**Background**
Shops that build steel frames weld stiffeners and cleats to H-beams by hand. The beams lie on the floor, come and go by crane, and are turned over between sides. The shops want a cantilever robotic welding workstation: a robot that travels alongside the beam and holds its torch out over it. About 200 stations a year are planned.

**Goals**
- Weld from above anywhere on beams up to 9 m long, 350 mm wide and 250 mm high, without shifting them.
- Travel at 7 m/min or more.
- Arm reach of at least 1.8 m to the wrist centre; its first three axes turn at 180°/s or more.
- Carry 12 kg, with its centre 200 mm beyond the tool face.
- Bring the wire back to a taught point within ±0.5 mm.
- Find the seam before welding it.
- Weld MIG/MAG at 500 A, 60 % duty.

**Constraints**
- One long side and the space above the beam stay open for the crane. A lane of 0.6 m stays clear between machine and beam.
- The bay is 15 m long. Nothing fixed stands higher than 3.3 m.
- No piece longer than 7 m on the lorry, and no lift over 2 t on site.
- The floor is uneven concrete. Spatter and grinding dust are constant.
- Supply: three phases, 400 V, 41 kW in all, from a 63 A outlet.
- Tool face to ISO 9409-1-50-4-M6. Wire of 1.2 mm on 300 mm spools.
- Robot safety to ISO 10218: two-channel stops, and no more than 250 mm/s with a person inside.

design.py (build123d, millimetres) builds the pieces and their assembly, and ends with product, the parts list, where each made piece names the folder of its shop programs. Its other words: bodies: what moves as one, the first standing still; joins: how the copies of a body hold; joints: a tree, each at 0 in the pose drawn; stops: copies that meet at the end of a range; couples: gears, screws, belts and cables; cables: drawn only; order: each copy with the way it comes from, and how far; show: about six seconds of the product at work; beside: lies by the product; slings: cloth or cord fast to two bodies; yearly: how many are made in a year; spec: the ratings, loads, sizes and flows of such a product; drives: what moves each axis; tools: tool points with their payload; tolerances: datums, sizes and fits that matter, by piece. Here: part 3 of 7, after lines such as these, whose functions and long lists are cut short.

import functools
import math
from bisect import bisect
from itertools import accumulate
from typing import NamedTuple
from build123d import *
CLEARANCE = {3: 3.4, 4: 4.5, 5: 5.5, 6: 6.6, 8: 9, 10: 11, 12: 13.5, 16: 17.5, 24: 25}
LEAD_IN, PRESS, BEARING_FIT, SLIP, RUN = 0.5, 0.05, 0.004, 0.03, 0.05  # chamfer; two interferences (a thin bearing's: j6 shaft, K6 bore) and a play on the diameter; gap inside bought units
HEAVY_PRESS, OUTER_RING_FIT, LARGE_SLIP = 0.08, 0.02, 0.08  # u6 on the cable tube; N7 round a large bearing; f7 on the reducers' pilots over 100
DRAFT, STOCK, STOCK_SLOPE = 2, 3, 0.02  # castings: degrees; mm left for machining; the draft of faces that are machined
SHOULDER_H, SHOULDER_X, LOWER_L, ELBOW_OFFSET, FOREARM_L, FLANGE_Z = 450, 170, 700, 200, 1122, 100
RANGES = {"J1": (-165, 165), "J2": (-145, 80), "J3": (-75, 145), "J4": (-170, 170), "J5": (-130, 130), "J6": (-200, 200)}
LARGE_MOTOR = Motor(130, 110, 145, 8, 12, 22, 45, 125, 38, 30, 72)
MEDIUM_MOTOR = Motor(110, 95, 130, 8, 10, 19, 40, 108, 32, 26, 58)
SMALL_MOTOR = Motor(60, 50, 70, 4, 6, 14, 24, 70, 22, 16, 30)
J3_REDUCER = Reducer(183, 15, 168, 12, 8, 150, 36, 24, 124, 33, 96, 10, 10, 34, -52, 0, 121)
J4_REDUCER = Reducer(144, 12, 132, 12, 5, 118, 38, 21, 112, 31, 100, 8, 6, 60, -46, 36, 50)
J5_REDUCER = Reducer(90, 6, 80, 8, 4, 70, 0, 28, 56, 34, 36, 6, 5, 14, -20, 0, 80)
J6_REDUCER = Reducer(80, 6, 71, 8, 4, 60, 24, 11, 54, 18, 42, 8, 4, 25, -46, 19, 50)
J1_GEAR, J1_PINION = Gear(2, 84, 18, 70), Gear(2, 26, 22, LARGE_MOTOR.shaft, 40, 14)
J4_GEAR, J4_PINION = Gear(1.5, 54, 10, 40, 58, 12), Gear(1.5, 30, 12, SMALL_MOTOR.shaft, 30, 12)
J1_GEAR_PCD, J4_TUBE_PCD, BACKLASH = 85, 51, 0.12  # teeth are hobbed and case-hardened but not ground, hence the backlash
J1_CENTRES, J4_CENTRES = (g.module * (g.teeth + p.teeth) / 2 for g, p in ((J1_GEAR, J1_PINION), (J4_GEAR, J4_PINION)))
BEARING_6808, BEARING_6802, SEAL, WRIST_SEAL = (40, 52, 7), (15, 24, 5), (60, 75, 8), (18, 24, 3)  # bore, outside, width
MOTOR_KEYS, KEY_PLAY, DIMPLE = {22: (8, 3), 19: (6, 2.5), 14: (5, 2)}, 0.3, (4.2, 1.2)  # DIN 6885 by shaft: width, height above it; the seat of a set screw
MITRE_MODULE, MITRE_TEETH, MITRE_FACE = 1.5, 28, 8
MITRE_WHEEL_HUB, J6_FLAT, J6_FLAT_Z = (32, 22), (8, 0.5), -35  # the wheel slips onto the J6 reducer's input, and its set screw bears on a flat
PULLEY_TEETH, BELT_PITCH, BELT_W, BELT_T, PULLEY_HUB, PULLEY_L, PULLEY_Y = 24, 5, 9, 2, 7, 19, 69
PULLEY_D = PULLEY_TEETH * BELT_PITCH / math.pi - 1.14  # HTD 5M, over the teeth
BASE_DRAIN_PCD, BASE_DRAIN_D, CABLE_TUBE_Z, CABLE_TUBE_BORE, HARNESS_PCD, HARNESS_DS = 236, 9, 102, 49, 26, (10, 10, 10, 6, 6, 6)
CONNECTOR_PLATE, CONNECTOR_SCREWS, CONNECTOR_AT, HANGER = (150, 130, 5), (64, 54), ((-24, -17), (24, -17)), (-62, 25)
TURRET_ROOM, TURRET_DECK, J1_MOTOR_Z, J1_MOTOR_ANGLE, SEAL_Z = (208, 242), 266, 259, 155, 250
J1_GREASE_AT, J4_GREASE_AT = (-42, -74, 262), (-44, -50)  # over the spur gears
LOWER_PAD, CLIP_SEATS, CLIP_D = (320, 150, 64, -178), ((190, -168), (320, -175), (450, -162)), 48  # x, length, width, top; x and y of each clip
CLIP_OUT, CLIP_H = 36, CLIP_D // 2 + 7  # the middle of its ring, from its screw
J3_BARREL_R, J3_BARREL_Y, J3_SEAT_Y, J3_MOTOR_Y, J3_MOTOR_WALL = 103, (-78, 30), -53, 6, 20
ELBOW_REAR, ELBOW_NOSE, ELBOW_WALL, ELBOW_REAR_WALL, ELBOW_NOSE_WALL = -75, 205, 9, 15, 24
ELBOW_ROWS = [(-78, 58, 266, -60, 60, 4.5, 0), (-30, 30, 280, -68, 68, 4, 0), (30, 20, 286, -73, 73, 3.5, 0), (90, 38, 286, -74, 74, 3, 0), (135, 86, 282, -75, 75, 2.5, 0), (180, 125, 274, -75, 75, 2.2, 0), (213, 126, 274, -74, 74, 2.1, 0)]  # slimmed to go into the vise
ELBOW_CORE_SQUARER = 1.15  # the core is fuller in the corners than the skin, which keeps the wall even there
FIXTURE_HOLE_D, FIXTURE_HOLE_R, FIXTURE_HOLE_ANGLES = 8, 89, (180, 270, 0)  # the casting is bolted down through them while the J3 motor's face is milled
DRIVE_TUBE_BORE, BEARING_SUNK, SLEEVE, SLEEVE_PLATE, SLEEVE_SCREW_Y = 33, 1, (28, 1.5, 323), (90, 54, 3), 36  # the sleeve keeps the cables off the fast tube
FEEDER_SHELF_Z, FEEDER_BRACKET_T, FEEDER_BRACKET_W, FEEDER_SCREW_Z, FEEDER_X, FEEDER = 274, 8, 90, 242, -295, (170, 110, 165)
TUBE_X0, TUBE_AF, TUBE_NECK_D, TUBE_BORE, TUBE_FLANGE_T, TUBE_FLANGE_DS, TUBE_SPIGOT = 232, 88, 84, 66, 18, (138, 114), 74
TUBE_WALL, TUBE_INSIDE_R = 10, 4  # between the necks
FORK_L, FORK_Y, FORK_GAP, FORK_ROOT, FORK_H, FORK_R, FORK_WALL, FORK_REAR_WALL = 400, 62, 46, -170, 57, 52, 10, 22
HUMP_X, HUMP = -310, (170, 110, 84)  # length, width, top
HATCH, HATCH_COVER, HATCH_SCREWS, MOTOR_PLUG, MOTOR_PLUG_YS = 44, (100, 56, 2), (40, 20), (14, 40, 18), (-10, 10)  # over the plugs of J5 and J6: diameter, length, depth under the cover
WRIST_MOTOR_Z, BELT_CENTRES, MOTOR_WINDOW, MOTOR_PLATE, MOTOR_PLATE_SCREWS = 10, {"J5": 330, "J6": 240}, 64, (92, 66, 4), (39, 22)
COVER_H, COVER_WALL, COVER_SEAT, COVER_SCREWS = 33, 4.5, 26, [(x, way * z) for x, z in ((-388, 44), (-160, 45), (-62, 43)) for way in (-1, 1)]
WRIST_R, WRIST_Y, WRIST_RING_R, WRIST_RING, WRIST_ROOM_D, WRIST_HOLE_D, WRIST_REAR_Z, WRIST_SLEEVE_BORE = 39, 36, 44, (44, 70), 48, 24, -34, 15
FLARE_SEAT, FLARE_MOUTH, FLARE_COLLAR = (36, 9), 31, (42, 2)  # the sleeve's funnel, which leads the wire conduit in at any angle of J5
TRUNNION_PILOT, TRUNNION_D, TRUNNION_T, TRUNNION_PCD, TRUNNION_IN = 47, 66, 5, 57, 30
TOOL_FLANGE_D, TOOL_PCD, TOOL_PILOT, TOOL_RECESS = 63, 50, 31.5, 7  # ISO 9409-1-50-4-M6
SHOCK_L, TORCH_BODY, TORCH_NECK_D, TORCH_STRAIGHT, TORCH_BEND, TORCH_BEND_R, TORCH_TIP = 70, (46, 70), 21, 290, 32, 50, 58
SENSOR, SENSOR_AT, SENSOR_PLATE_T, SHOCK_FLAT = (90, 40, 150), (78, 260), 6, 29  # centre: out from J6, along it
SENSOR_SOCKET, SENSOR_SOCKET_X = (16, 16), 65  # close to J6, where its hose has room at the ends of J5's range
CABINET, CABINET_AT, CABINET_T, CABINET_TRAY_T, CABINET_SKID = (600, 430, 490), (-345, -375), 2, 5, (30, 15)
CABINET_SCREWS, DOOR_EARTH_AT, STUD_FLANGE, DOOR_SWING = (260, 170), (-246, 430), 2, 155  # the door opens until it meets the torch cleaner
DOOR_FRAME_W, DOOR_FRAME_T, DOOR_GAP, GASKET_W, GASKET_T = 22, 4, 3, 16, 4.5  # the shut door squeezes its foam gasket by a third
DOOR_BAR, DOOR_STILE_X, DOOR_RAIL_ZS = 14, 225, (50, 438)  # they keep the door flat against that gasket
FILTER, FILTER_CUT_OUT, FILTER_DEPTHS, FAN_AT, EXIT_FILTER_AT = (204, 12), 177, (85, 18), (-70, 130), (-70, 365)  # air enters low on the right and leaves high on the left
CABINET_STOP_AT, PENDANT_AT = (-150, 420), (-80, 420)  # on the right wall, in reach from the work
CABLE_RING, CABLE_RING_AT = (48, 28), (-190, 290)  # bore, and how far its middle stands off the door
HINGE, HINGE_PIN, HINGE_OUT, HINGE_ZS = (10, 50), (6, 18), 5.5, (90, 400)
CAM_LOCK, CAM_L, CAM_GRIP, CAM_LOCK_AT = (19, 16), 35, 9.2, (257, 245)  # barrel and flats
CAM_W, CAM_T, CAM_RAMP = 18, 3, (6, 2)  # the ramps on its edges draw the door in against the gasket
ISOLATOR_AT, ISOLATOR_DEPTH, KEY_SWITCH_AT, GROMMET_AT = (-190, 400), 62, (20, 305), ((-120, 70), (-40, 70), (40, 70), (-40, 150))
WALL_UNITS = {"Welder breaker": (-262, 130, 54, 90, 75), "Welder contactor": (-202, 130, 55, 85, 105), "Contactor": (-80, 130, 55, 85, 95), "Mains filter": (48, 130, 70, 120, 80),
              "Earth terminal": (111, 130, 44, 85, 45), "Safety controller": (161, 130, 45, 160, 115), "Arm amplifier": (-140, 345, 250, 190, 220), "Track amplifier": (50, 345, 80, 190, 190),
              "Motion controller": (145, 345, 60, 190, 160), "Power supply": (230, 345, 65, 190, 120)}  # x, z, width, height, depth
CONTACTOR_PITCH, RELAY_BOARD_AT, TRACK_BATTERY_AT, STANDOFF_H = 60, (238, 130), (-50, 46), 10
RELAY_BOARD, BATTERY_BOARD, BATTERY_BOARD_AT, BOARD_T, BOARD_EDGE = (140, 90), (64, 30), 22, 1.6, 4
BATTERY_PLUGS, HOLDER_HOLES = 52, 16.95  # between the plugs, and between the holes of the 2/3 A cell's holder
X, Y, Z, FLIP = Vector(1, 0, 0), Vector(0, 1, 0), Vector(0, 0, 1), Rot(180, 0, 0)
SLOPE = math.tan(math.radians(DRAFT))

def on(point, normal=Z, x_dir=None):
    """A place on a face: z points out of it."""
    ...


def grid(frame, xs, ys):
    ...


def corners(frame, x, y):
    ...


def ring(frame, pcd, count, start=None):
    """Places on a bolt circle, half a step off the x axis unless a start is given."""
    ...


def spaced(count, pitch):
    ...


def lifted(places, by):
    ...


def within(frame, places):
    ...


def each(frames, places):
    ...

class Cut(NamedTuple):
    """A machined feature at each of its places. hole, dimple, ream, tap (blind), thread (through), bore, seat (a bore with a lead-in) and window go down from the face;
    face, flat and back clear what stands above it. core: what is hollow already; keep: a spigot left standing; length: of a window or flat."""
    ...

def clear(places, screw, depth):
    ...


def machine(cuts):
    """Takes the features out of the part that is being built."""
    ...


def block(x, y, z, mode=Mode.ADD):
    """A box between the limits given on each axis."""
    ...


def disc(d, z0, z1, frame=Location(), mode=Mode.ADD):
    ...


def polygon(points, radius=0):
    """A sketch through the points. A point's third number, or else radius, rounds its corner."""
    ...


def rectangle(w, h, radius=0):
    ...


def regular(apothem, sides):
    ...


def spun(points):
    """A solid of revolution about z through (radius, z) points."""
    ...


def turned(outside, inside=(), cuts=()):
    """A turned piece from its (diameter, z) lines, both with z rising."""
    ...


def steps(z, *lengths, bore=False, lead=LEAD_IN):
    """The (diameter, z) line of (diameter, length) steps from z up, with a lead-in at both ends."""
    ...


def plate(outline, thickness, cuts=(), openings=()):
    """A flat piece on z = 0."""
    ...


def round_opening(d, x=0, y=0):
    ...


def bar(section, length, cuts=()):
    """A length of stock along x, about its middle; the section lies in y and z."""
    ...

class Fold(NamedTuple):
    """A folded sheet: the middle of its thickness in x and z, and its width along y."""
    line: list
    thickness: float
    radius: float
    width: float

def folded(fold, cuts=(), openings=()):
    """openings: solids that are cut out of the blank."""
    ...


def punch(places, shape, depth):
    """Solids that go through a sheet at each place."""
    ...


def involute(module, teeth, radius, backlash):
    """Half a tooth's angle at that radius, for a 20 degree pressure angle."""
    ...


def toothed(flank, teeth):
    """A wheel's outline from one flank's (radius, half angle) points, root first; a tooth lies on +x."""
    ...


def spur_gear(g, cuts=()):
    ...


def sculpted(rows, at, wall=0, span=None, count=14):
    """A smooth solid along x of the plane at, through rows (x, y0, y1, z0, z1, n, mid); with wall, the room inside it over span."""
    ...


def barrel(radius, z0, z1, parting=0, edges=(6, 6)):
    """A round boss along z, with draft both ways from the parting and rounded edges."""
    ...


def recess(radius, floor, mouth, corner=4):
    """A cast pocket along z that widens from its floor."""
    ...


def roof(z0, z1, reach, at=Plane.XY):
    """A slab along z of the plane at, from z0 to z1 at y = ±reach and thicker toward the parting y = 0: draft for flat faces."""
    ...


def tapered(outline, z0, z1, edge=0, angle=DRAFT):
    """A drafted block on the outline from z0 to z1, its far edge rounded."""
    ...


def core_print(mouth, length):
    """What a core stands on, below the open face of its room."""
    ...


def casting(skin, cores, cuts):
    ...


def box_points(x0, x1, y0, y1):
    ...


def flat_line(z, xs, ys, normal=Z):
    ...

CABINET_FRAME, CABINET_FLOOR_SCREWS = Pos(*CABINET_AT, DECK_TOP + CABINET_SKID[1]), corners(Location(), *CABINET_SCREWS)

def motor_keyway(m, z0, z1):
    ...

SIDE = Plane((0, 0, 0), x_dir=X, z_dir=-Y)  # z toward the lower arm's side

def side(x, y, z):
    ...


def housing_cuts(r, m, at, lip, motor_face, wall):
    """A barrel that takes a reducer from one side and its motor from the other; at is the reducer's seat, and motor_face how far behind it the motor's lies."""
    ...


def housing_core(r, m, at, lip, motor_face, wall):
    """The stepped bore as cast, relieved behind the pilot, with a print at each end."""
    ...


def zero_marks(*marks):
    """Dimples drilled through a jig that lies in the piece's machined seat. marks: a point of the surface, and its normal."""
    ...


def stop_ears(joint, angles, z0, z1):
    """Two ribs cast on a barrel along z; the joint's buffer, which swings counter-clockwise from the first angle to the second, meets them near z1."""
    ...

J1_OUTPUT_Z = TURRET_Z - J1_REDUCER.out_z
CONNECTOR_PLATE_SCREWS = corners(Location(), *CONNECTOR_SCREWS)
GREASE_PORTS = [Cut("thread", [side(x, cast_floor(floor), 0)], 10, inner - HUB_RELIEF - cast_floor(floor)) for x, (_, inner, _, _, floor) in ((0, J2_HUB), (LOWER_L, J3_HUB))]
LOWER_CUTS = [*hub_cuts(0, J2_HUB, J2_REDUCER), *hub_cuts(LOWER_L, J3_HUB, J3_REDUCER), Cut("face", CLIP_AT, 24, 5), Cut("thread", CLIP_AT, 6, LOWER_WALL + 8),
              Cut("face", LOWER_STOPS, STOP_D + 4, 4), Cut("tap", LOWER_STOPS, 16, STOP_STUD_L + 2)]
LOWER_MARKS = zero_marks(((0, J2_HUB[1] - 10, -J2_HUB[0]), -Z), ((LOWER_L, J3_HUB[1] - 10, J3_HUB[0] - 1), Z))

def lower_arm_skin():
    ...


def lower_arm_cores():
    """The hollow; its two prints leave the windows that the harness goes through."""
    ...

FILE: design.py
def make_lower_arm():
    return casting(lower_arm_skin(), lower_arm_cores(), GREASE_PORTS + LOWER_CUTS + LOWER_MARKS)


def make_hose_clip():
    with BuildPart() as clip:
        disc(18, 0, 7)
        block((-9, 9), (0, 30), (4, 7))
        disc(CLIP_D + 6, -9, 9, on((0, CLIP_OUT, CLIP_H), X))
        disc(CLIP_D, -9, 9, on((0, CLIP_OUT, CLIP_H), X), Mode.SUBTRACT)
        machine([clear([Pos(0, 0, 7)], 6, 7)])
    return clip.part


# Elbow
J3_AT, J4_AT, ELBOW_BACK = side(0, J3_SEAT_Y, 0), on((ELBOW_NOSE, 0, ELBOW_OFFSET), X), on((ELBOW_REAR, 0, ELBOW_OFFSET), -X, -Y)
J4_MOTOR_AT, FEEDER_BRACKET_SCREWS = ELBOW_BACK * Pos(0, -J4_CENTRES), grid(ELBOW_BACK, (-25, 25), [FEEDER_SCREW_Z - ELBOW_OFFSET])
SLEEVE_SCREWS, ELBOW_SEAT, J4_GREASE_PORT = grid(Location(), (-SLEEVE_SCREW_Y, SLEEVE_SCREW_Y), [0]), BEARING_6808[2] + BEARING_SUNK, ELBOW_BACK * Pos(*J4_GREASE_AT)
J3_HOUSING = J3_REDUCER, MEDIUM_MOTOR, J3_AT, J3_SEAT_Y - J3_BARREL_Y[0], J3_MOTOR_Y - J3_SEAT_Y, J3_MOTOR_WALL

ELBOW_MARKS = zero_marks(((2.5 - J3_BARREL_R, J3_BARREL_Y[0] + 10, 0), -X), ((ELBOW_NOSE - 10, 0, ELBOW_OFFSET + 74), Z))
ELBOW_FIXTURE = [Cut("hole", [side(0, J3_BARREL_Y[1], 0) * Rot(0, 0, angle) * Pos(FIXTURE_HOLE_R, 0) * FLIP for angle in FIXTURE_HOLE_ANGLES], FIXTURE_HOLE_D, J3_BARREL_Y[1] - J3_SEAT_Y + STOCK)]
ELBOW_CUTS = [*housing_cuts(*J3_HOUSING), Cut("face", [J4_AT], J4_REDUCER.od + 20, 6, J4_REDUCER.body - 2 * STOCK), Cut("seat", [J4_AT], J4_REDUCER.body, J4_REDUCER.back + 2, J4_REDUCER.body - 2 * STOCK), Cut("tap", ring(J4_AT, J4_REDUCER.pcd, J4_REDUCER.count), J4_REDUCER.screw, 15),
              Cut("flat", [ELBOW_BACK * Pos(0, -15)], 210, 6, length=260), Cut("seat", [ELBOW_BACK], BEARING_6808[1] - OUTER_RING_FIT, ELBOW_SEAT, 42), Cut("bore", [ELBOW_BACK * Pos(0, 0, -ELBOW_SEAT)], 49, ELBOW_REAR_WALL - ELBOW_SEAT, 42),
              Cut("seat", [J4_MOTOR_AT], SMALL_MOTOR.pilot, ELBOW_REAR_WALL), Cut("tap", ring(J4_MOTOR_AT, SMALL_MOTOR.pcd, 4) + within(ELBOW_BACK, SLEEVE_SCREWS), SMALL_MOTOR.screw, 9),
              Cut("thread", FEEDER_BRACKET_SCREWS, 8, ELBOW_REAR_WALL), Cut("thread", [J4_GREASE_PORT], 10, ELBOW_REAR_WALL)]


@functools.cache
def elbow_skin():
    with BuildPart() as skin:
        add(sculpted(ELBOW_ROWS, SIDE, span=(ELBOW_REAR - 8, ELBOW_NOSE + 8), count=20))
        add(roof(ELBOW_REAR - 2, ELBOW_NOSE + 2, 90, Plane((0, 0, 0), x_dir=-Z, z_dir=X)), mode=Mode.INTERSECT)
        add(SIDE * barrel(J3_BARREL_R, -J3_BARREL_Y[1], -J3_BARREL_Y[0], edges=(12, 3)))
        add([SIDE * ear for ear in stop_ears("J3", [270 - end for end in RANGES["J3"][::-1]], -6, -J3_BARREL_Y[0] - 1)])
        add(SIDE * recess(80, -J3_MOTOR_Y - STOCK, -100), mode=Mode.SUBTRACT)
    return skin.part


@functools.cache
def elbow_cores():
    rows = [(*sizes, 2 + ELBOW_CORE_SQUARER * (n - 2), mid) for *sizes, n, mid in ELBOW_ROWS]
    with BuildPart() as room:
        add(sculpted(rows, SIDE, ELBOW_WALL, (ELBOW_REAR + ELBOW_REAR_WALL, ELBOW_NOSE - ELBOW_NOSE_WALL), 12))
        disc(2 * J3_BARREL_R - 2, -100, 100, Location(SIDE), Mode.SUBTRACT)
        disc(J4_REDUCER.body - 2 * STOCK, -ELBOW_NOSE_WALL - 5, 50, J4_AT)
        disc(42, -ELBOW_REAR_WALL - 5, 40, ELBOW_BACK)
    return room.part, housing_core(*J3_HOUSING)


def make_elbow_housing():
    return casting(elbow_skin(), elbow_cores(), ELBOW_FIXTURE + ELBOW_CUTS + ELBOW_MARKS)


# Forearm tube: z along J4 from its rear face
TUBE_L, TUBE_OUTPUT = FOREARM_L - FORK_L - TUBE_X0, ELBOW_NOSE + J4_REDUCER.out_z - TUBE_X0
TUBE_RING = J4_REDUCER.out_pcd, J4_REDUCER.out_count
TUBE_MARKS = zero_marks(((0, TUBE_FLANGE_DS[0] / 2, TUBE_FLANGE_T / 2), Y))
TUBE_CUTS = [Cut("face", [FLIP], TUBE_FLANGE_DS[0] + 4, 5, TUBE_BORE), Cut("seat", [FLIP], J4_REDUCER.out_d, TUBE_OUTPUT, TUBE_BORE), clear(ring(Pos(0, 0, TUBE_OUTPUT) * FLIP, *TUBE_RING), 6, TUBE_FLANGE_T),
             Cut("back", [Pos(0, 0, TUBE_FLANGE_T)], TUBE_FLANGE_DS[0] + 4, 5, keep=TUBE_NECK_D + 3), Cut("face", [Pos(0, 0, TUBE_L + 4)], TUBE_FLANGE_DS[1] + 4, 5, TUBE_BORE), Cut("face", [Pos(0, 0, TUBE_L)], TUBE_FLANGE_DS[1] + 4, 4, keep=TUBE_SPIGOT - SLIP),
             clear(ring(Pos(0, 0, TUBE_L), *TUBE_RING), 6, TUBE_FLANGE_T + 4), Cut("back", [Pos(0, 0, TUBE_L - TUBE_FLANGE_T) * FLIP], TUBE_FLANGE_DS[1] + 4, 5, keep=TUBE_NECK_D + 3)]


def forearm_tube_body(outline, neck_d):
    """The outline along the tube, tapering to a round neck at each end."""
    neck, run = neck_d / 2, TUBE_FLANGE_T + 12
    with BuildPart() as body:
        extrude(outline, amount=TUBE_L)
        add(spun([(0, 0), (neck, 0), (neck, run), (neck + 10, run + 40), (neck + 10, TUBE_L - run - 40), (neck, TUBE_L - run), (neck, TUBE_L), (0, TUBE_L)]), mode=Mode.INTERSECT)
    return body.part


@functools.cache
def forearm_tube_skin():
    """Eight-sided between two round flanges; the mould parts on y = 0."""
    with BuildPart() as skin:
        add(forearm_tube_body(regular(TUBE_AF / 2, 8), TUBE_NECK_D))
        for d, z0, z1 in ((TUBE_FLANGE_DS[0], -2, TUBE_FLANGE_T + 2), (TUBE_FLANGE_DS[1], TUBE_L - TUBE_FLANGE_T - 2, TUBE_L + 6)):
            add(turned(steps(z0 - 5, (d, z1 - z0 + 10), lead=0)) & roof(z0, z1, d / 2 + 2))
    return skin.part


def forearm_tube_cores():
    """Follows the eight sides, so that the corners are no heavier than the flats; round in the necks and prints."""
    with BuildSketch() as inside:
        add(regular(TUBE_AF / 2 - TUBE_WALL, 8))
        fillet(inside.vertices(), TUBE_INSIDE_R)
    with BuildPart() as core:
        add(turned(steps(-60, (TUBE_BORE, TUBE_L + 120), lead=0)))
        add(forearm_tube_body(inside.sketch, TUBE_BORE))
    return (core.part,)


def make_forearm_tube():
    return casting(forearm_tube_skin(), forearm_tube_cores(), TUBE_CUTS + TUBE_MARKS)


# Fork: J5's motor, belt and reducer lie on +y, J6's motor and belt on -y
FORK_SIDES = {"J5": on((0, FORK_Y, 0), Y), "J6": side(0, -FORK_Y, 0)}
WRIST_MOTOR_AT = {joint: on((-math.sqrt(BELT_CENTRES[joint] ** 2 - WRIST_MOTOR_Z**2), way * FORK_Y, WRIST_MOTOR_Z), Y * way) for joint, way in (("J5", 1), ("J6", -1))}
FORK_REAR, PLATE_SCREWS, COVER_HOLES = on((-FORK_L, 0, 0), -X), corners(Location(), *MOTOR_PLATE_SCREWS), [Pos(*p) for p in COVER_SCREWS]
CHEEK_T = FORK_Y - FORK_GAP
HATCH_AT, HATCH_HOLES, PLUG_SCREWS = Pos(HUMP_X, 0, -HUMP[2]) * FLIP, corners(Location(), *HATCH_SCREWS), grid(Location(), [0], MOTOR_PLUG_YS)
HATCH_COVER_CUTS, MOTOR_PLUG_CUTS = [clear(lifted(HATCH_HOLES + PLUG_SCREWS, HATCH_COVER[2]), 4, HATCH_COVER[2])], [Cut("tap", PLUG_SCREWS, 4, 7)]
FORK_MARKS = zero_marks(((0, FORK_Y - CHEEK_T / 2, FORK_R), Z))
FORK_CUTS = [cut for joint, face in FORK_SIDES.items() for cut in (
    Cut("flat", [face * Pos(-175, 0)], 2 * FORK_H + 10, 5, length=FORK_L + 200), Cut("seat", [face], J5_REDUCER.body, CHEEK_T + 1), Cut("thread", ring(face, J5_REDUCER.pcd, J5_REDUCER.count), J5_REDUCER.screw, CHEEK_T),
    Cut("window", [WRIST_MOTOR_AT[joint]], MOTOR_WINDOW, FORK_WALL + 1, length=MOTOR_WINDOW), Cut("thread", within(WRIST_MOTOR_AT[joint], PLATE_SCREWS), 5, FORK_WALL), Cut("tap", within(face, COVER_HOLES), 4, 11))]
FORK_CUTS += [Cut("flat", [FORK_REAR], 2 * FORK_H + 20, 5, length=2 * FORK_Y + 140), Cut("seat", [FORK_REAR], TUBE_SPIGOT, 5, TUBE_BORE), Cut("tap", ring(FORK_REAR, *TUBE_RING), 6, 14),
              Cut("window", [HATCH_AT], HATCH, FORK_WALL + 1, length=HATCH), Cut("thread", within(HATCH_AT, HATCH_HOLES), 4, FORK_WALL)]


def fork_outline(inset=0, rear=-FORK_L, corner=12):
    """The fork and its covers from the side: a slight taper into the round of the wrist."""
    with BuildSketch() as outline:
        with BuildLine():
            lean = math.degrees(math.atan2(FORK_H - FORK_R, -rear - inset))
            end = CenterArc((0, 0), FORK_R - inset, lean - 90, 180 - 2 * lean)
            Polyline(end @ 1, (rear + inset, FORK_H - inset), (rear + inset, inset - FORK_H), end @ 0)
        make_face()
        if corner:
            fillet(outline.vertices().group_by(Axis.X)[0], corner - inset)
    return outline.sketch


@functools.cache
def fork_skin():
    """The mould parts on z = 0, and the sand stands between the cheeks."""
    gap = polygon(box_points(FORK_ROOT, 100, -FORK_GAP, FORK_GAP), 12)
    with BuildPart() as skin:
        extrude(SIDE * fork_outline(0, -FORK_L - 10, 0), amount=FORK_Y + 10, both=True)
        add(roof(-FORK_Y - 2, FORK_Y + 2, 70, SIDE), mode=Mode.INTERSECT)
        add(roof(-FORK_L - 2, 100, 70, Plane.YZ), mode=Mode.INTERSECT)
        add(tapered(Pos(HUMP_X, 0) * rectangle(*HUMP[:2], 40), -FORK_H + 6, -HUMP[2], 14, 25))
        add([tapered(gap, 0, way * 70, angle=-DRAFT) for way in (1, -1)], mode=Mode.SUBTRACT)
    return skin.part


@functools.cache
def fork_cores():
    t = FORK_WALL
    with BuildPart() as room:
        block((FORK_REAR_WALL - FORK_L, FORK_ROOT - t), (t - FORK_Y, FORK_Y - t), (t - FORK_H, FORK_H - t))
        fillet(room.edges(), 6)
        add(tapered(Pos(HUMP_X, 0) * rectangle(HUMP[0] - 36, HUMP[1] - 22, 30), t + 2 - FORK_H, t - HUMP[2], 6, 25))
        add([tapered(polygon(box_points(FORK_ROOT - 2 * t, FORK_ROOT + 50, -34, 34), 6), 0, way * 42, 6) for way in (1, -1)])
        disc(TUBE_BORE, -FORK_REAR_WALL - 5, 50, FORK_REAR)
    return (room.part,)


def make_wrist_fork():
    return casting(fork_skin(), fork_cores(), FORK_CUTS + FORK_MARKS)


def make_hatch_cover():
    return plate(rectangle(*HATCH_COVER[:2], 10), HATCH_COVER[2], HATCH_COVER_CUTS)


def make_motor_plugs():
    """Both hang under the hatch's cover, and come out with it on their slack."""
    d, length, depth = MOTOR_PLUG
    with BuildPart() as plugs:
        block((-6, 6), (MOTOR_PLUG_YS[0] - 6, MOTOR_PLUG_YS[1] + 6), (-depth, 0))
        for y in MOTOR_PLUG_YS:
            disc(d, -length / 2, length / 2, on((0, y, -depth), X))
        machine(MOTOR_PLUG_CUTS)
    return plugs.part


COVER_CUTS = [Cut("flat", [FLIP * Pos(-175, 0)], 2 * FORK_H + 10, 2, length=FORK_L + 200), clear([p * FLIP for p in COVER_HOLES], 4, COVER_SEAT + 1), Cut("sink", lifted(COVER_HOLES, COVER_H), 8, COVER_H - COVER_SEAT)]


def dish(inset, z0, z1, edge):
    with BuildPart() as part:
        loft([Pos(0, 0, z) * fork_outline(inset + SLOPE * z).face() for z in (z0, z1)], ruled=True)
        fillet(part.faces().sort_by(Axis.Z)[-1].edges(), edge)
    return part.part


def belt_cover_skin():
    return dish(0, -2, COVER_H, 7)


@functools.cache
def belt_cover_cores():
    with BuildPart() as room:
        add(dish(COVER_WALL, -2, COVER_H - COVER_WALL, 3))
        for x, y in COVER_SCREWS:  # bosses, webbed to the wall
            boss = polygon(box_points(x - (30 if x < 20 - FORK_L else 7), x + 7, y - math.copysign(7, y), y + math.copysign(30, y)), 6.5)
            add(tapered(boss, -2, COVER_H, angle=-DRAFT), mode=Mode.SUBTRACT)
        add(core_print(room.faces().sort_by(Axis.Z)[0], 15))
    return (room.part,)


def make_belt_cover():
    return casting(belt_cover_skin(), belt_cover_cores(), COVER_CUTS)


MOTOR_PLATE_CUTS = [Cut("thread", ring(Pos(0, 0, MOTOR_PLATE[2]), SMALL_MOTOR.pcd, 4), SMALL_MOTOR.screw, MOTOR_PLATE[2])]


def make_motor_plate():
    """Its slots set the belt's tension."""
    slots = [p * rectangle(8.5, CLEARANCE[5], 2.7) for p in PLATE_SCREWS]
    return plate(rectangle(*MOTOR_PLATE[:2], 5), MOTOR_PLATE[2], MOTOR_PLATE_CUTS, [round_opening(SMALL_MOTOR.pilot + 0.3), *slots])


# Wrist
J5_OUTPUT_Y = FORK_Y + J5_REDUCER.flange - J5_REDUCER.out_z
J6_AT, TRUNNION_FACE, J5_FACE, J5_SCREW_FACE = Pos(0, 0, WRIST_RING[1]), side(0, -WRIST_Y, 0), on((0, WRIST_Y, 0), Y), side(0, J5_OUTPUT_Y - 6, 0)
WRIST_REAR = Pos(0, 0, WRIST_REAR_Z) * FLIP
WRIST_MARKS = zero_marks(((-WRIST_R, WRIST_Y - 8, 0), -X), ((-WRIST_RING_R, 0, WRIST_RING[1] - 10), -X))
WRIST_CUTS = [Cut("face", [J6_AT], 2 * WRIST_RING_R + 4, 4, J6_REDUCER.body - 2 * STOCK), Cut("seat", [J6_AT], J6_REDUCER.body, J6_REDUCER.back + 1, WRIST_ROOM_D), Cut("tap", ring(J6_AT, J6_REDUCER.pcd, J6_REDUCER.count), J6_REDUCER.screw, 10),
              Cut("face", [TRUNNION_FACE], 2 * WRIST_R + 2, 8), Cut("seat", [TRUNNION_FACE], TRUNNION_PILOT, WRIST_Y), Cut("face", [J5_SCREW_FACE], TRUNNION_PILOT - 1, J5_OUTPUT_Y - 6), Cut("tap", ring(TRUNNION_FACE, TRUNNION_PCD, 4), 4, 9),
              Cut("face", [J5_FACE], 2 * WRIST_R + 2, 8), Cut("seat", [J5_FACE], J5_REDUCER.out_d, WRIST_Y - J5_OUTPUT_Y), clear(ring(J5_FACE, J5_REDUCER.out_pcd, J5_REDUCER.out_count), J5_REDUCER.out_screw, 8),
              Cut("face", [WRIST_REAR], FLARE_COLLAR[0] + 6, 6, WRIST_HOLE_D), Cut("seat", [WRIST_REAR], FLARE_SEAT[0], FLARE_SEAT[1] + 6, WRIST_HOLE_D)]


@functools.cache
def wrist_skin():
    """The mould parts on x = 0."""
    with BuildPart() as skin:
        disc(2 * WRIST_R, -50, 50, Location(SIDE))
        add(roof(-WRIST_Y - 2, WRIST_Y + 2, WRIST_R + 2, Plane((0, 0, 0), x_dir=Z, z_dir=Y)), mode=Mode.INTERSECT)
        add(spun([(0, 0), (WRIST_Y - 2, 0), (WRIST_Y + 1, WRIST_RING[0] - 12), (WRIST_RING_R, WRIST_RING[0], 8), (WRIST_RING_R, 80), (0, 80)]))
        add(roof(-50, WRIST_RING[1] + 2, WRIST_RING_R + 2, Plane.XY.rotated((0, 0, 90))), mode=Mode.INTERSECT)
    return skin.part


def wrist_cores():
    bore = J6_REDUCER.body / 2 - STOCK
    return (spun([(0, -65), (WRIST_HOLE_D / 2, -65), (WRIST_HOLE_D / 2, -24), (WRIST_ROOM_D / 2, -17, 4), (WRIST_ROOM_D / 2, WRIST_RING[0] + 4), (bore, WRIST_RING[0] + 7), (bore, 105), (0, 105)]),)


def make_wrist_body():
    return casting(wrist_skin(), wrist_cores(), WRIST_CUTS + WRIST_MARKS)


# Turned pieces and gears of the arm
CABLE_TUBE_L, DRIVE_TUBE_END, GEAR_SEAT_L = TURRET_DECK - CABLE_TUBE_Z, ELBOW_NOSE + J4_REDUCER.in_z - ELBOW_REAR - BEARING_SUNK, 39
CABLE_TUBE = steps(0, (SEAL[0] + HEAVY_PRESS, J1_OUTPUT_Z - CABLE_TUBE_Z), (SEAL[0], TURRET_DECK - J1_OUTPUT_Z), lead=1), steps(0, (CABLE_TUBE_BORE, CABLE_TUBE_L), bore=True, lead=0)
DRIVE_TUBE = steps(0, (BEARING_6808[0] + BEARING_FIT, 16), (J4_GEAR.bore + PRESS, GEAR_SEAT_L - 16), (43, DRIVE_TUBE_END - GEAR_SEAT_L - 8), (J4_REDUCER.in_d, 8), (J4_REDUCER.bore - SLIP, 4)), steps(0, (DRIVE_TUBE_BORE, DRIVE_TUBE_END + 4), bore=True, lead=0)
DRIVE_TUBE_CUTS = [clear(ring(Pos(0, 0, DRIVE_TUBE_END), J4_TUBE_PCD, 6), 4, 8)]
J1_GEAR_CUTS = [clear(ring(Pos(0, 0, J1_GEAR.width), J1_GEAR_PCD, 6), 5, J1_GEAR.width)]
J1_PINION_CUTS, J4_GEAR_CUTS, J4_PINION_CUTS = ([Cut("thread", [on((0, g.hub_d / 2, g.width + g.hub_l / 2), Y)], 4, (g.hub_d - g.bore) / 2 + 1)] for g in (J1_PINION, J4_GEAR, J4_PINION))  # a quarter turn from the key
TRUNNION_L, SPIGOT_L = FORK_Y - TRUNNION_IN, WRIST_Y - TRUNNION_IN
TRUNNION = (steps(0, (TRUNNION_PILOT - SLIP, SPIGOT_L), (TRUNNION_D, TRUNNION_T), (44, TRUNNION_L - SPIGOT_L - TRUNNION_T - BEARING_6808[2]), (BEARING_6808[0] + BEARING_FIT, BEARING_6808[2])),
            steps(0, (BEARING_6802[1] - BEARING_FIT, 3 + BEARING_6802[2]), (22, TRUNNION_L - 3 - 2 * BEARING_6802[2]), (BEARING_6802[1] - BEARING_FIT, BEARING_6802[2]), bore=True))
TRUNNION_CUTS = [clear(ring(Pos(0, 0, SPIGOT_L + TRUNNION_T), TRUNNION_PCD, 4), 4, TRUNNION_T)]
BEARING_HOUSING = steps(1 - CHEEK_T, (J5_REDUCER.body - SLIP, CHEEK_T - 1), (J5_REDUCER.od, J5_REDUCER.flange)), steps(1 - CHEEK_T, (BEARING_6808[1] - OUTER_RING_FIT, CHEEK_T - 1), (49, J5_REDUCER.flange), bore=True)
BEARING_HOUSING_CUTS = [clear(ring(Pos(0, 0, J5_REDUCER.flange), J5_REDUCER.pcd, J5_REDUCER.count), J5_REDUCER.screw, J5_REDUCER.flange)]
MITRE_R, MITRE_BACK, MITRE_SHAFT_Y, MITRE_SHOULDER = MITRE_MODULE * MITRE_TEETH / 2, TRUNNION_IN + 3, 17, TRUNNION_L - 3 - 2 * BEARING_6802[2]
MITRE_SHAFT = (steps(MITRE_SHAFT_Y, (BEARING_6802[0] - SLIP, MITRE_BACK - MITRE_SHAFT_Y), (BEARING_6802[0] + BEARING_FIT, BEARING_6802[2]), (17.5, MITRE_SHOULDER),
                     (BEARING_6802[0] + BEARING_FIT, PULLEY_Y - FORK_Y + BEARING_6802[2]), (SMALL_MOTOR.shaft, PULLEY_L)),)
J6_OUTPUT_Z = WRIST_RING[1] + J6_REDUCER.out_z
WRIST_SEAL_Z = FLANGE_Z - TOOL_RECESS - WRIST_SEAL[2]
TOOL_FLANGE = (steps(J6_OUTPUT_Z - 2, (TOOL_FLANGE_D, FLANGE_Z - J6_OUTPUT_Z + 2)),
               steps(J6_OUTPUT_Z - 2, (J6_REDUCER.out_d, 2), (J6_REDUCER.bore, WRIST_SEAL_Z - J6_OUTPUT_Z), WRIST_SEAL[1:], (TOOL_PILOT, TOOL_RECESS), bore=True))
TOOL_FLANGE_MARKS = zero_marks(((-TOOL_FLANGE_D / 2, 0, FLANGE_Z - 6), -X))
TOOL_FACE = Pos(0, 0, FLANGE_Z)
TOOL_FLANGE_SCREWS = ring(TOOL_FACE, J6_REDUCER.out_pcd, J6_REDUCER.out_count)
TOOL_FLANGE_CUTS = [clear(TOOL_FLANGE_SCREWS, 4, FLANGE_Z - J6_OUTPUT_Z), Cut("sink", TOOL_FLANGE_SCREWS, 7.5, 6), Cut("thread", ring(TOOL_FACE, TOOL_PCD, 4), 6, FLANGE_Z - J6_OUTPUT_Z + 2), Cut("ream", ring(TOOL_FACE, TOOL_PCD, 1, 0), 6, FLANGE_Z - J6_OUTPUT_Z + 2)]
MITRE_HUB, MITRE_SCREW_Z = (28, 8.5), 26
MITRE_PINION_CUTS = [Cut("thread", [on((MITRE_HUB[0] / 2, 0, MITRE_SCREW_Z), X)], 4, 8)]
MITRE_WHEEL_CUTS = [Cut("thread", [J6_AT * on((MITRE_WHEEL_HUB[0] / 2, 0, J6_FLAT_Z), X)], 4, (MITRE_WHEEL_HUB[0] - J6_REDUCER.in_d) / 2 + 1)]
PULLEY_CUTS = [Cut("thread", [on((0, 14, PULLEY_HUB / 2), Y)], 4, 8)]
MITRE_TURN = Rot(0, 0, 180 / MITRE_TEETH)
MITRE_SHAFT_CUTS = [Cut("dimple", [MITRE_TURN * on((BEARING_6802[0] / 2, 0, MITRE_SCREW_Z), X), on((0, SMALL_MOTOR.shaft / 2, PULLEY_Y + PULLEY_HUB / 2), Y)], *DIMPLE)]
SLEEVE_PLATE_CUTS = [clear(lifted(SLEEVE_SCREWS, SLEEVE_PLATE[2]), 4, SLEEVE_PLATE[2])]
SLEEVE_NOSE, FLARE_Z = TOOL_RECESS - FLANGE_Z - 1, -WRIST_REAR_Z - FLARE_SEAT[1]  # the wrist sleeve's z runs toward the rear
WRIST_SLEEVE = ([(WRIST_SEAL[0] - 1, SLEEVE_NOSE), (WRIST_SEAL[0], SLEEVE_NOSE + 1), (WRIST_SEAL[0], -2), (FLARE_MOUTH - 1, FLARE_Z), *steps(FLARE_Z, (FLARE_SEAT[0] + PRESS, FLARE_SEAT[1]), FLARE_COLLAR)],
                [(WRIST_SLEEVE_BORE, SLEEVE_NOSE), (WRIST_SLEEVE_BORE, 0), (FLARE_MOUTH, FLARE_COLLAR[1] - WRIST_REAR_Z)])


def make_cable_tube():
    return turned(*CABLE_TUBE)


def make_harness_clamp():
    """A rubber plug in the tube's fixed end: it grips the six motor cables, which twist above it."""
    holes = [Cut("hole", [p], d, 23) for p, d in zip(ring(Pos(0, 0, 20), HARNESS_PCD, 6, 0), HARNESS_DS)]
    return turned(steps(-3, (SEAL[0] - 4, 3), (CABLE_TUBE_BORE + 0.4, 20), lead=1), cuts=holes)


def lip_seal(bore, od, width):
    """DIN 3760 A."""
    return spun([(bore / 2, 1), (bore / 2 + 2, 0), (od / 2, 0), (od / 2, width), (od / 2 - 2, width), (od / 2 - 2, 2), (bore / 2 + 2.5, 2), (bore / 2 + 2, width - 2), (bore / 2, width - 2)])


def make_wrist_seal():
    bore, od, width = WRIST_SEAL
    return spun([(bore / 2, 0), (od / 2, 0), (od / 2, width), (od / 2 - 1.5, width), (bore / 2, 1)])


def make_j1_gear():
    return spur_gear(J1_GEAR, J1_GEAR_CUTS)


def motor_pinion(gear, m, cuts):
    with BuildPart() as pinion:
        add(spur_gear(gear, cuts))
        motor_keyway(m, 0, gear.width + gear.hub_l)
    return pinion.part


def make_j1_pinion():
    return motor_pinion(J1_PINION, LARGE_MOTOR, J1_PINION_CUTS)


def make_j4_gear():
    return spur_gear(J4_GEAR, J4_GEAR_CUTS)


def make_j4_pinion():
    return motor_pinion(J4_PINION, SMALL_MOTOR, J4_PINION_CUTS)


def make_drive_tube():
    return turned(*DRIVE_TUBE, DRIVE_TUBE_CUTS)


def make_cable_sleeve():
    d, wall, length = SLEEVE
    return turned(steps(-length / 2, (d, length), lead=0), steps(-length / 2, (d - 2 * wall, length), lead=0))


def make_sleeve_plate():
    return plate(rectangle(*SLEEVE_PLATE[:2], 12), SLEEVE_PLATE[2], SLEEVE_PLATE_CUTS, [round_opening(SLEEVE[0] + 0.2)])


def make_wrist_sleeve():
    """Keeps the wire conduit off the mitre gears and the reducer's fast input; the tool flange's seal runs on its nose."""
    return turned(*WRIST_SLEEVE)


def make_trunnion():
    return turned(*TRUNNION, TRUNNION_CUTS)


def make_bearing_housing():
    return turned(*BEARING_HOUSING, BEARING_HOUSING_CUTS)


def make_mitre_shaft():
    return turned(*MITRE_SHAFT, cuts=MITRE_SHAFT_CUTS)


def make_tool_flange():
    return turned(*TOOL_FLANGE, TOOL_FLANGE_CUTS + TOOL_FLANGE_MARKS)


def mitre_gear(hub, bore, cuts=()):
    """Straight teeth on a 45 degree cone with its apex at the origin. hub and bore: (diameter, z) lines behind and inside the teeth."""
    m, cone, root2 = MITRE_MODULE, MITRE_R * math.sqrt(2), math.sqrt(2)
    flank = [(math.tan(math.pi / 4 + math.atan(h * m / cone)), root2 * involute(m, MITRE_TEETH * root2, cone + h * m, 2 * BACKLASH)) for h in (-1.25, -0.6, 0, 0.5, 1.05)]
    corner = lambda along, up: (along * (cone + up) / root2, along * (cone - up) / root2)
    toe = 1 - MITRE_FACE / cone
    with BuildPart() as gear:
        loft([Pos(0, 0, z) * toothed([(r * z, half) for r, half in flank], MITRE_TEETH).face() for z in (12, 26)], ruled=True)
        add(spun([(0, corner(toe, -2 * m)[1]), corner(toe, -2 * m), corner(toe, m), corner(1, m), corner(1, -2.5 * m), (0, corner(1, -2.5 * m)[1])]), mode=Mode.INTERSECT)
        add(turned(hub))
        add(turned(bore), mode=Mode.SUBTRACT)
        machine(cuts)
    return gear.part


def make_mitre_pinion():
    return mitre_gear(steps(MITRE_R, MITRE_HUB, (17.5, MITRE_BACK - MITRE_R - MITRE_HUB[1]), lead=0), steps(0, (BEARING_6802[0], MITRE_BACK), lead=0), MITRE_PINION_CUTS)


def make_mitre_wheel():
    seat = WRIST_RING[1] + J6_REDUCER.in_z
    return mitre_gear(steps(MITRE_R, MITRE_WHEEL_HUB, lead=0), steps(0, (J6_REDUCER.bore, seat), (J6_REDUCER.in_d, 30), lead=0), MITRE_WHEEL_CUTS)


def make_pulley():
    with BuildPart() as pulley:
        disc(PULLEY_D, PULLEY_HUB, PULLEY_L)
        with Locations(*ring(Location(), PULLEY_D - 1.2, PULLEY_TEETH)):
            Cylinder(1.5, 2 * PULLEY_L, mode=Mode.SUBTRACT)
        for d, z0, z1 in ((28, 0, PULLEY_HUB), (PULLEY_D + 6, PULLEY_HUB, PULLEY_HUB + 1), (PULLEY_D + 6, PULLEY_L - 1, PULLEY_L)):
            disc(d, z0, z1)
        disc(SMALL_MOTOR.shaft, 0, PULLEY_L, mode=Mode.SUBTRACT)
        motor_keyway(SMALL_MOTOR, 0, PULLEY_L)
        machine(PULLEY_CUTS)
    return pulley.part


def belt(centres):
    """From a pulley on the origin to one along +x."""
    with BuildPart() as loop:
        with BuildSketch():
            with Locations((centres / 2, 0)):
                SlotCenterToCenter(centres, PULLEY_D + 2 * BELT_T)
                SlotCenterToCenter(centres, PULLEY_D, mode=Mode.SUBTRACT)
        extrude(amount=BELT_W)
    return loop.part


def make_j5_belt():
    return belt(BELT_CENTRES["J5"])


def make_j6_belt():
    return belt(BELT_CENTRES["J6"])


# ================================================================ welding gear on the arm
FEEDER_BRACKET = Fold([(ELBOW_REAR - FEEDER_BRACKET_T / 2, FEEDER_SCREW_Z - 14), (ELBOW_REAR - FEEDER_BRACKET_T / 2, FEEDER_SHELF_Z + FEEDER_BRACKET_T / 2), (FEEDER_X - FEEDER[0] / 2, FEEDER_SHELF_Z + FEEDER_BRACKET_T / 2)], FEEDER_BRACKET_T, 12, FEEDER_BRACKET_W)
FEEDER_SCREWS = corners(Pos(FEEDER_X, 0, FEEDER_SHELF_Z), 55, 30)
FEEDER_BRACKET_CUTS = [clear(lifted(FEEDER_BRACKET_SCREWS, FEEDER_BRACKET_T), 8, FEEDER_BRACKET_T), clear(lifted(FEEDER_SCREWS, FEEDER_BRACKET_T), 6, FEEDER_BRACKET_T)]
FEEDER_CUTS = [Cut("tap", FEEDER_SCREWS, 6, 14)]
SHOCK_END, SENSOR_PLATE_AT = FLANGE_Z + SHOCK_L, side(0, -SHOCK_FLAT, 0)
SHOCK_SCREWS, SENSOR_SCREWS = grid(Location(), [0], (FLANGE_Z + 18, FLANGE_Z + 43)), grid(Location(), (SENSOR_AT[0] - 25, SENSOR_AT[0] + 5), [SENSOR_AT[1] - 50])
SHOCK_CUTS = [Cut("tap", within(SENSOR_PLATE_AT, SHOCK_SCREWS), 5, 11), Cut("thread", [Pos(0, 0, SHOCK_END)], 30, 16)]
SENSOR_CUTS = [Cut("tap", within(SENSOR_PLATE_AT, SENSOR_SCREWS), 5, 11)]
SENSOR_PLATE_CUTS = [clear(lifted(SHOCK_SCREWS + SENSOR_SCREWS, SENSOR_PLATE_T), 5, SENSOR_PLATE_T)]
NECK_Z, SENSOR_SOCKET_Z = SHOCK_END + TORCH_BODY[1], SENSOR_AT[1] - SENSOR[2] / 2 - SENSOR_SOCKET[1]
NOZZLE_AT = Pos(TORCH_BEND_R, 0, NECK_Z + TORCH_STRAIGHT) * Rot(0, TORCH_BEND, 0) * Pos(-TORCH_BEND_R, 0, 0)


def make_feeder_bracket():
    return folded(FEEDER_BRACKET, FEEDER_BRACKET_CUTS)


def make_wire_feeder():
    length, width, height = FEEDER
    with BuildPart() as feeder:
        block((FEEDER_X - length / 2, FEEDER_X + length / 2), spaced(2, width), (FEEDER_SHELF_Z - height, FEEDER_SHELF_Z))
        fillet(feeder.edges().filter_by(Axis.Y), 10)
        for x in spaced(8, 18):  # ribs of the lid
            block((FEEDER_X + x - 3, FEEDER_X + x + 3), (-width / 2 - 3, 0), (FEEDER_SHELF_Z - height + 15, FEEDER_SHELF_Z - 15))
        disc(70, 0, width / 2 + 70, on((FEEDER_X, 0, ELBOW_OFFSET - 20), Y))  # feed motor
        disc(34, 0, length / 2 + 25, on((FEEDER_X, 0, ELBOW_OFFSET), X))  # torch socket
        machine(FEEDER_CUTS)
    return feeder.part


def make_shock_sensor():
    with BuildPart() as sensor:
        add(turned(steps(FLANGE_Z - 4, (TOOL_PILOT - SLIP, 4), (TOOL_FLANGE_D, SHOCK_L)), [(16, FLANGE_Z - 4), (16, SHOCK_END)]))
        block((-40, 40), (-40, -SHOCK_FLAT), (FLANGE_Z + 8, SHOCK_END), Mode.SUBTRACT)
        screws = ring(Pos(0, 0, SHOCK_END), TOOL_PCD, 4)
        machine([clear(screws, 6, SHOCK_L), Cut("sink", screws, 10.5, SHOCK_L - 10), Cut("hole", ring(TOOL_FACE * FLIP, TOOL_PCD, 1, 0), 6.1, 8), *SHOCK_CUTS])
    return sensor.part


def make_torch_body():
    return turned(steps(SHOCK_END - 15, (30, 15), (TORCH_BODY[0], 20), (TORCH_BODY[0] - 8, 8), (TORCH_BODY[0], 22), (TORCH_BODY[0] - 12, TORCH_BODY[1] - 50), lead=1), [(6, SHOCK_END - 15), (6, NECK_Z)])

def make_torch_neck():
    with BuildPart() as neck:
        add(turned(steps(NECK_Z, (36, 30), (TORCH_NECK_D, TORCH_STRAIGHT - 30), lead=0), [(6, NECK_Z), (6, NECK_Z + TORCH_STRAIGHT)]))
        revolve(neck.faces().sort_by(Axis.Z)[-1], Axis((TORCH_BEND_R, 0, NECK_Z + TORCH_STRAIGHT), Y), TORCH_BEND)
    return neck.part


def make_gas_nozzle():
    return turned([(TORCH_NECK_D + 1, 0), (TORCH_NECK_D + 1, TORCH_TIP - 28), (17, TORCH_TIP - 8)], [(14, 0), (14, TORCH_TIP - 8)])


def make_contact_tip():
    return turned([(10, 0), (10, TORCH_TIP - 22), (6, TORCH_TIP - 8)], [(1.4, 0), (1.4, TORCH_TIP - 8)])


def make_sensor_bracket():
    x, z = SENSOR_AT[0] + 20, SENSOR_AT[1] - 35
    return plate(polygon([(-14, FLANGE_Z + 9), (20, FLANGE_Z + 9), (x, z - 30), (x, z), (x - 60, z), (-14, FLANGE_Z + 55)], 4), SENSOR_PLATE_T, SENSOR_PLATE_CUTS)


def make_seam_sensor():
    (x, z), (length, width, height) = SENSOR_AT, SENSOR
    outline = [(x - length / 2, z - height / 2), (x + length / 2, z - height / 2), (x + length / 2, z + height / 2 - 25), (x + 10, z + height / 2), (x - length / 2, z + height / 2)]
    with BuildPart() as sensor:
        extrude(SENSOR_PLATE_AT * polygon(outline, 6), amount=width, dir=Y)
        disc(SENSOR_SOCKET[0], SENSOR_SOCKET_Z, z, Pos(SENSOR_SOCKET_X, width / 2 - SHOCK_FLAT))
        disc(24, z + height / 2 - 4, z + height / 2, Pos(x - 20, width / 2 - SHOCK_FLAT), Mode.SUBTRACT)  # camera window
        machine(SENSOR_CUTS)
    return sensor.part


# ================================================================ electrics
def board_holes(size):
    return corners(Location(), size[0] / 2 - BOARD_EDGE, size[1] / 2 - BOARD_EDGE)


CONNECTOR_PLACES, BATTERY_STANDOFFS = [Pos(*p) for p in CONNECTOR_AT], within(Pos(0, BATTERY_BOARD_AT), board_holes(BATTERY_BOARD))
HANGER_AT = Pos(*HANGER, CONNECTOR_PLATE[2]) * Rot(0, 0, 90)
CONNECTOR_PLATE_CUTS = [clear(lifted(CONNECTOR_PLATE_SCREWS, CONNECTOR_PLATE[2]), 5, CONNECTOR_PLATE[2]), clear([HANGER_AT], 6, CONNECTOR_PLATE[2]), Cut("thread", lifted(BATTERY_STANDOFFS, CONNECTOR_PLATE[2]), 3, CONNECTOR_PLATE[2])]
CAB_W, CAB_D, CAB_H = CABINET
CABINET_SHELL = Fold([(way * (CAB_W - CABINET_T) / 2, z) for way, z in ((-1, 0), (-1, CAB_H - CABINET_T / 2), (1, CAB_H - CABINET_T / 2), (1, 0))], CABINET_T, 3, CAB_D)
TRAY_BACK, TRAY_AT = (CAB_D - CABINET_TRAY_T) / 2, Rot(0, 0, 90)
CABINET_TRAY = Fold([(-CAB_D / 2, CABINET_TRAY_T / 2), (TRAY_BACK, CABINET_TRAY_T / 2), (TRAY_BACK, CAB_H - CABINET_T)], CABINET_TRAY_T, 6, CAB_W - 2 * CABINET_T)
CABINET_WALL, CABINET_LEFT, CABINET_DOOR = side(0, CAB_D / 2 - CABINET_TRAY_T, 0), on((-CAB_W / 2, 0, 0), -X, -Y), side(0, -CAB_D / 2, 0)
UNIT_AT = {name: [CABINET_WALL * Pos(x + CONTACTOR_PITCH * k, z) for k in range(1 + name.lower().endswith("contactor"))] for name, (x, z, *_) in WALL_UNITS.items()}
UNIT_SCREWS = {name: grid(Location(), spaced(1 + (w > 100), w - 50), spaced(2, h + 14)) for name, (_, _, w, h, _) in WALL_UNITS.items()}
WALL_SCREWS = [at * p for name in WALL_UNITS for at in UNIT_AT[name] for p in UNIT_SCREWS[name]]
RELAY_PLACE, TRACK_BATTERY_PLACE = CABINET_WALL * Pos(*RELAY_BOARD_AT) * Rot(0, 0, 90), CABINET_WALL * Pos(*TRACK_BATTERY_AT)
WALL_STANDOFFS = within(RELAY_PLACE, board_holes(RELAY_BOARD)) + within(TRACK_BATTERY_PLACE, board_holes(BATTERY_BOARD))
CABINET_TRAY_CUTS = [c._replace(places=within(TRAY_AT.inverse(), c.places)) for c in (
    Cut("thread", WALL_SCREWS, 5, CABINET_TRAY_T), Cut("thread", WALL_STANDOFFS, 3, CABINET_TRAY_T), clear(lifted(CABINET_FLOOR_SCREWS, CABINET_TRAY_T), 8, CABINET_TRAY_T))]
CABINET_RIGHT, GROMMET_PLACES, GROMMET_D = on((CAB_W / 2, 0, 0), X), [CABINET_LEFT * Pos(-y, z) for y, z in GROMMET_AT], 56
FILTER_PLACES, RIGHT_WALL_PLACES = [CABINET_RIGHT * Pos(*FAN_AT), CABINET_LEFT * Pos(-EXIT_FILTER_AT[0], EXIT_FILTER_AT[1])], [CABINET_RIGHT * Pos(*at) for at in (CABINET_STOP_AT, PENDANT_AT)]
FILTER_SCREWS = corners(FLIP, *[FILTER[0] / 2 - 7] * 2)
CABINET_SHELL_CUTS, FILTER_CUTS = [clear(lifted(each(FILTER_PLACES, FILTER_SCREWS), CABINET_T), 4, CABINET_T)], [Cut("tap", FILTER_SCREWS, 4, 8)]
SKID_L, DOOR_RAIL_L, DOOR_STILE_L = CAB_W - 20, 2 * DOOR_STILE_X + DOOR_BAR, DOOR_RAIL_ZS[1] - DOOR_RAIL_ZS[0] - DOOR_BAR
SKID_CUTS = [clear(flat_line(CABINET_SKID[1] / 2, spaced(2, 2 * CABINET_SCREWS[0]), [0]), 8, CABINET_SKID[1])]


def make_connector_plate():
    return plate(rectangle(*CONNECTOR_PLATE[:2], 8), CONNECTOR_PLATE[2], CONNECTOR_PLATE_CUTS, [round_opening(30.4, *p) for p in CONNECTOR_AT])


def make_arm_connector():
    """A keyed round socket with its angled plug locked on."""
    with BuildPart() as connector:
        add(turned(steps(-20, (30, 20), (38, 4), (32, 4), (38, 8), (30, 29), lead=1)))
        disc(26, 0, 32, side(0, 0, 30))
    return connector.part


def ring_nut(d):
    return turned(steps(0, (d + 8, 5)), steps(0, (d, 5), bore=True, lead=0))


def circuit_board(size, more_holes=()):
    return plate(rectangle(*size), BOARD_T, [Cut("hole", lifted([*board_holes(size), *more_holes], BOARD_T), 3.2, BOARD_T)])


def make_battery_board():
    return circuit_board(BATTERY_BOARD, grid(Location(), spaced(2, HOLDER_HOLES), [0]))


def make_relay_board():
    return circuit_board(RELAY_BOARD)


STANDOFF_CUTS = [Cut("tap", [Pos(0, 0, STANDOFF_H)], 3, 6)]


def make_standoff():
    with BuildPart() as standoff:
        extrude(regular(2.75, 6), amount=STANDOFF_H)
        disc(3, -5, 0)
        machine(STANDOFF_CUTS)
    return standoff.part


def make_cabinet_shell():
    openings = punch(FILTER_PLACES, rectangle(FILTER_CUT_OUT, FILTER_CUT_OUT, 2), 5) + punch(GROMMET_PLACES, round_opening(GROMMET_D), 5) + punch(RIGHT_WALL_PLACES, round_opening(22.4), 5)
    return folded(CABINET_SHELL, CABINET_SHELL_CUTS, openings)


def make_cabinet_tray():
    """Its wall reaches the roof, with corners nipped for the shell's bends; the seam is welded all round."""
    nips = grid(TRAY_AT.inverse() * CABINET_WALL, spaced(2, CABINET_TRAY.width), [CAB_H - CABINET_T])
    return folded(CABINET_TRAY, CABINET_TRAY_CUTS, punch([p * Rot(0, 0, 45) for p in nips], rectangle(4, 4), 10))


def make_cabinet_skid():
    return bar(rectangle(*CABINET_SKID), SKID_L, SKID_CUTS)


def door_outline(inset, radius):
    """So far inside the cabinet's mouth."""
    return polygon(box_points(*spaced(2, CABINET_TRAY.width - 2 * inset), CABINET_TRAY_T + inset, CAB_H - CABINET_T - inset), radius)


def make_door_frame():
    return plate(door_outline(0, CABINET_SHELL.radius), DOOR_FRAME_T, openings=[door_outline(DOOR_FRAME_W, 5)])


def make_door_gasket():
    edge = (DOOR_FRAME_W - GASKET_W) / 2
    return plate(door_outline(edge, 5), GASKET_T, openings=[door_outline(edge + GASKET_W, 5)])


def make_door_rail():
    return bar(rectangle(DOOR_BAR, DOOR_BAR), DOOR_RAIL_L)


def make_door_stile():
    return bar(rectangle(DOOR_BAR, DOOR_BAR), DOOR_STILE_L)


def barrel_section(play=0):
    with BuildSketch() as shape:
        Circle((CAM_LOCK[0] + play) / 2)
        Rectangle(CAM_LOCK[1] + play, 30, mode=Mode.INTERSECT)
    return shape.sketch


def make_cabinet_door():
    return plate(polygon(box_points(-CAB_W / 2, CAB_W / 2, 0, CAB_H), 5), CABINET_T, openings=[Pos(*CAM_LOCK_AT) * barrel_section(0.3), *[round_opening(22.4, *at) for at in (ISOLATOR_AT, KEY_SWITCH_AT)]])


def make_hinge_pin():
    """The lower half of a weld-on hinge, with its brass ring; its lug lies against the cabinet's side."""
    (d, length), (pin, lift) = HINGE, HINGE_PIN
    with BuildPart() as half:
        add(turned([(3, -length / 2), (d, d / 2 - length / 2), (d, 0.5), (pin, 0.5), (pin, lift - 1), (pin - 2, lift)]))
        block((0, HINGE_OUT), (-2, d / 2), (d / 2 - length / 2, -0.5))
    return half.part


def make_hinge_socket():
    """The upper half; its lug lies against the door's edge and face."""
    (d, length), (pin, lift), face = HINGE, HINGE_PIN, -HINGE_OUT - CABINET_T
    with BuildPart() as half:
        add(turned([(d, 0.5), (d, length / 2 - d / 2), (3, length / 2)]))
        extrude(Pos(0, 0, 1) * polygon([(-3, 0), (-3, face - 2), (2 * HINGE_OUT, face - 2), (2 * HINGE_OUT, face), (HINGE_OUT, face), (HINGE_OUT, -HINGE_OUT - 0.3), (3, 0)]), amount=length / 2 - d / 2 - 1, dir=Z)
        disc(pin + 2 * RUN, 0, lift + 1, mode=Mode.SUBTRACT)
    return half.part


def make_lock_barrel():
    with BuildPart() as barrel_part:
        add(turned(steps(0, (23, 3))))
        extrude(barrel_section(), amount=-CAM_GRIP + 0.2)
        disc(12 + 2 * RUN, -CAM_GRIP, 3, mode=Mode.SUBTRACT)
        disc(15 + 2 * RUN, 1 - RUN, 3, mode=Mode.SUBTRACT)
    return barrel_part.part


def make_lock_plug():
    with BuildPart() as plug:
        add(turned(steps(-CAM_GRIP, (12, CAM_GRIP + 1), (15, 2), lead=0)))
        extrude(Pos(0, 0, -CAM_GRIP) * rectangle(7, 7), amount=-CAM_T, dir=Z)
        block((-1, 1), (-4, 4), (-10, 3), Mode.SUBTRACT)  # for the key
    return plug.part


def make_lock_cam():
    """Shut, it lies behind the door frame."""
    w, (ramp_w, ramp_h) = CAM_W / 2, CAM_RAMP
    with BuildPart() as cam:
        extrude(Pos(0, 0, -CAM_GRIP) * polygon(box_points(-w, CAM_L, -w, w), 6), amount=-CAM_T, dir=Z)
        for way in (-1, 1):
            extrude(on((w, 0, -CAM_GRIP), X) * polygon([(way * (w - ramp_w), 0), (way * w, 0), (way * w, -ramp_h)]), amount=CAM_L, dir=X, mode=Mode.SUBTRACT)
        extrude(Pos(0, 0, -CAM_GRIP) * rectangle(7, 7), amount=-CAM_T, dir=Z, mode=Mode.SUBTRACT)
        disc(12, -CAM_GRIP - CAM_T - 3, -CAM_GRIP - CAM_T)  # its screw's head
    return cam.part


def make_cable_ring():
    bore, height = CABLE_RING
    with BuildPart() as holder:
        block((-12, 12), (-6, 6), (0, 4))
        disc(bore + 6, -6, 6, on((0, 0, height), Y))
        disc(bore, -6, 6, on((0, 0, height), Y), Mode.SUBTRACT)
    return holder.part


def make_earth_lug():
    with BuildPart() as lug:
        disc(10, 0, 1)
        block((0, 10), (-2.5, 2.5), (0, 1))
        disc(6, 8, 20, on((0, 0, 3), X))
        disc(5.3, 0, 1, mode=Mode.SUBTRACT)
    return lug.part


def make_earth_washer():
    return turned(steps(0, (10, 1), lead=0), steps(0, (5.3, 1), lead=0))
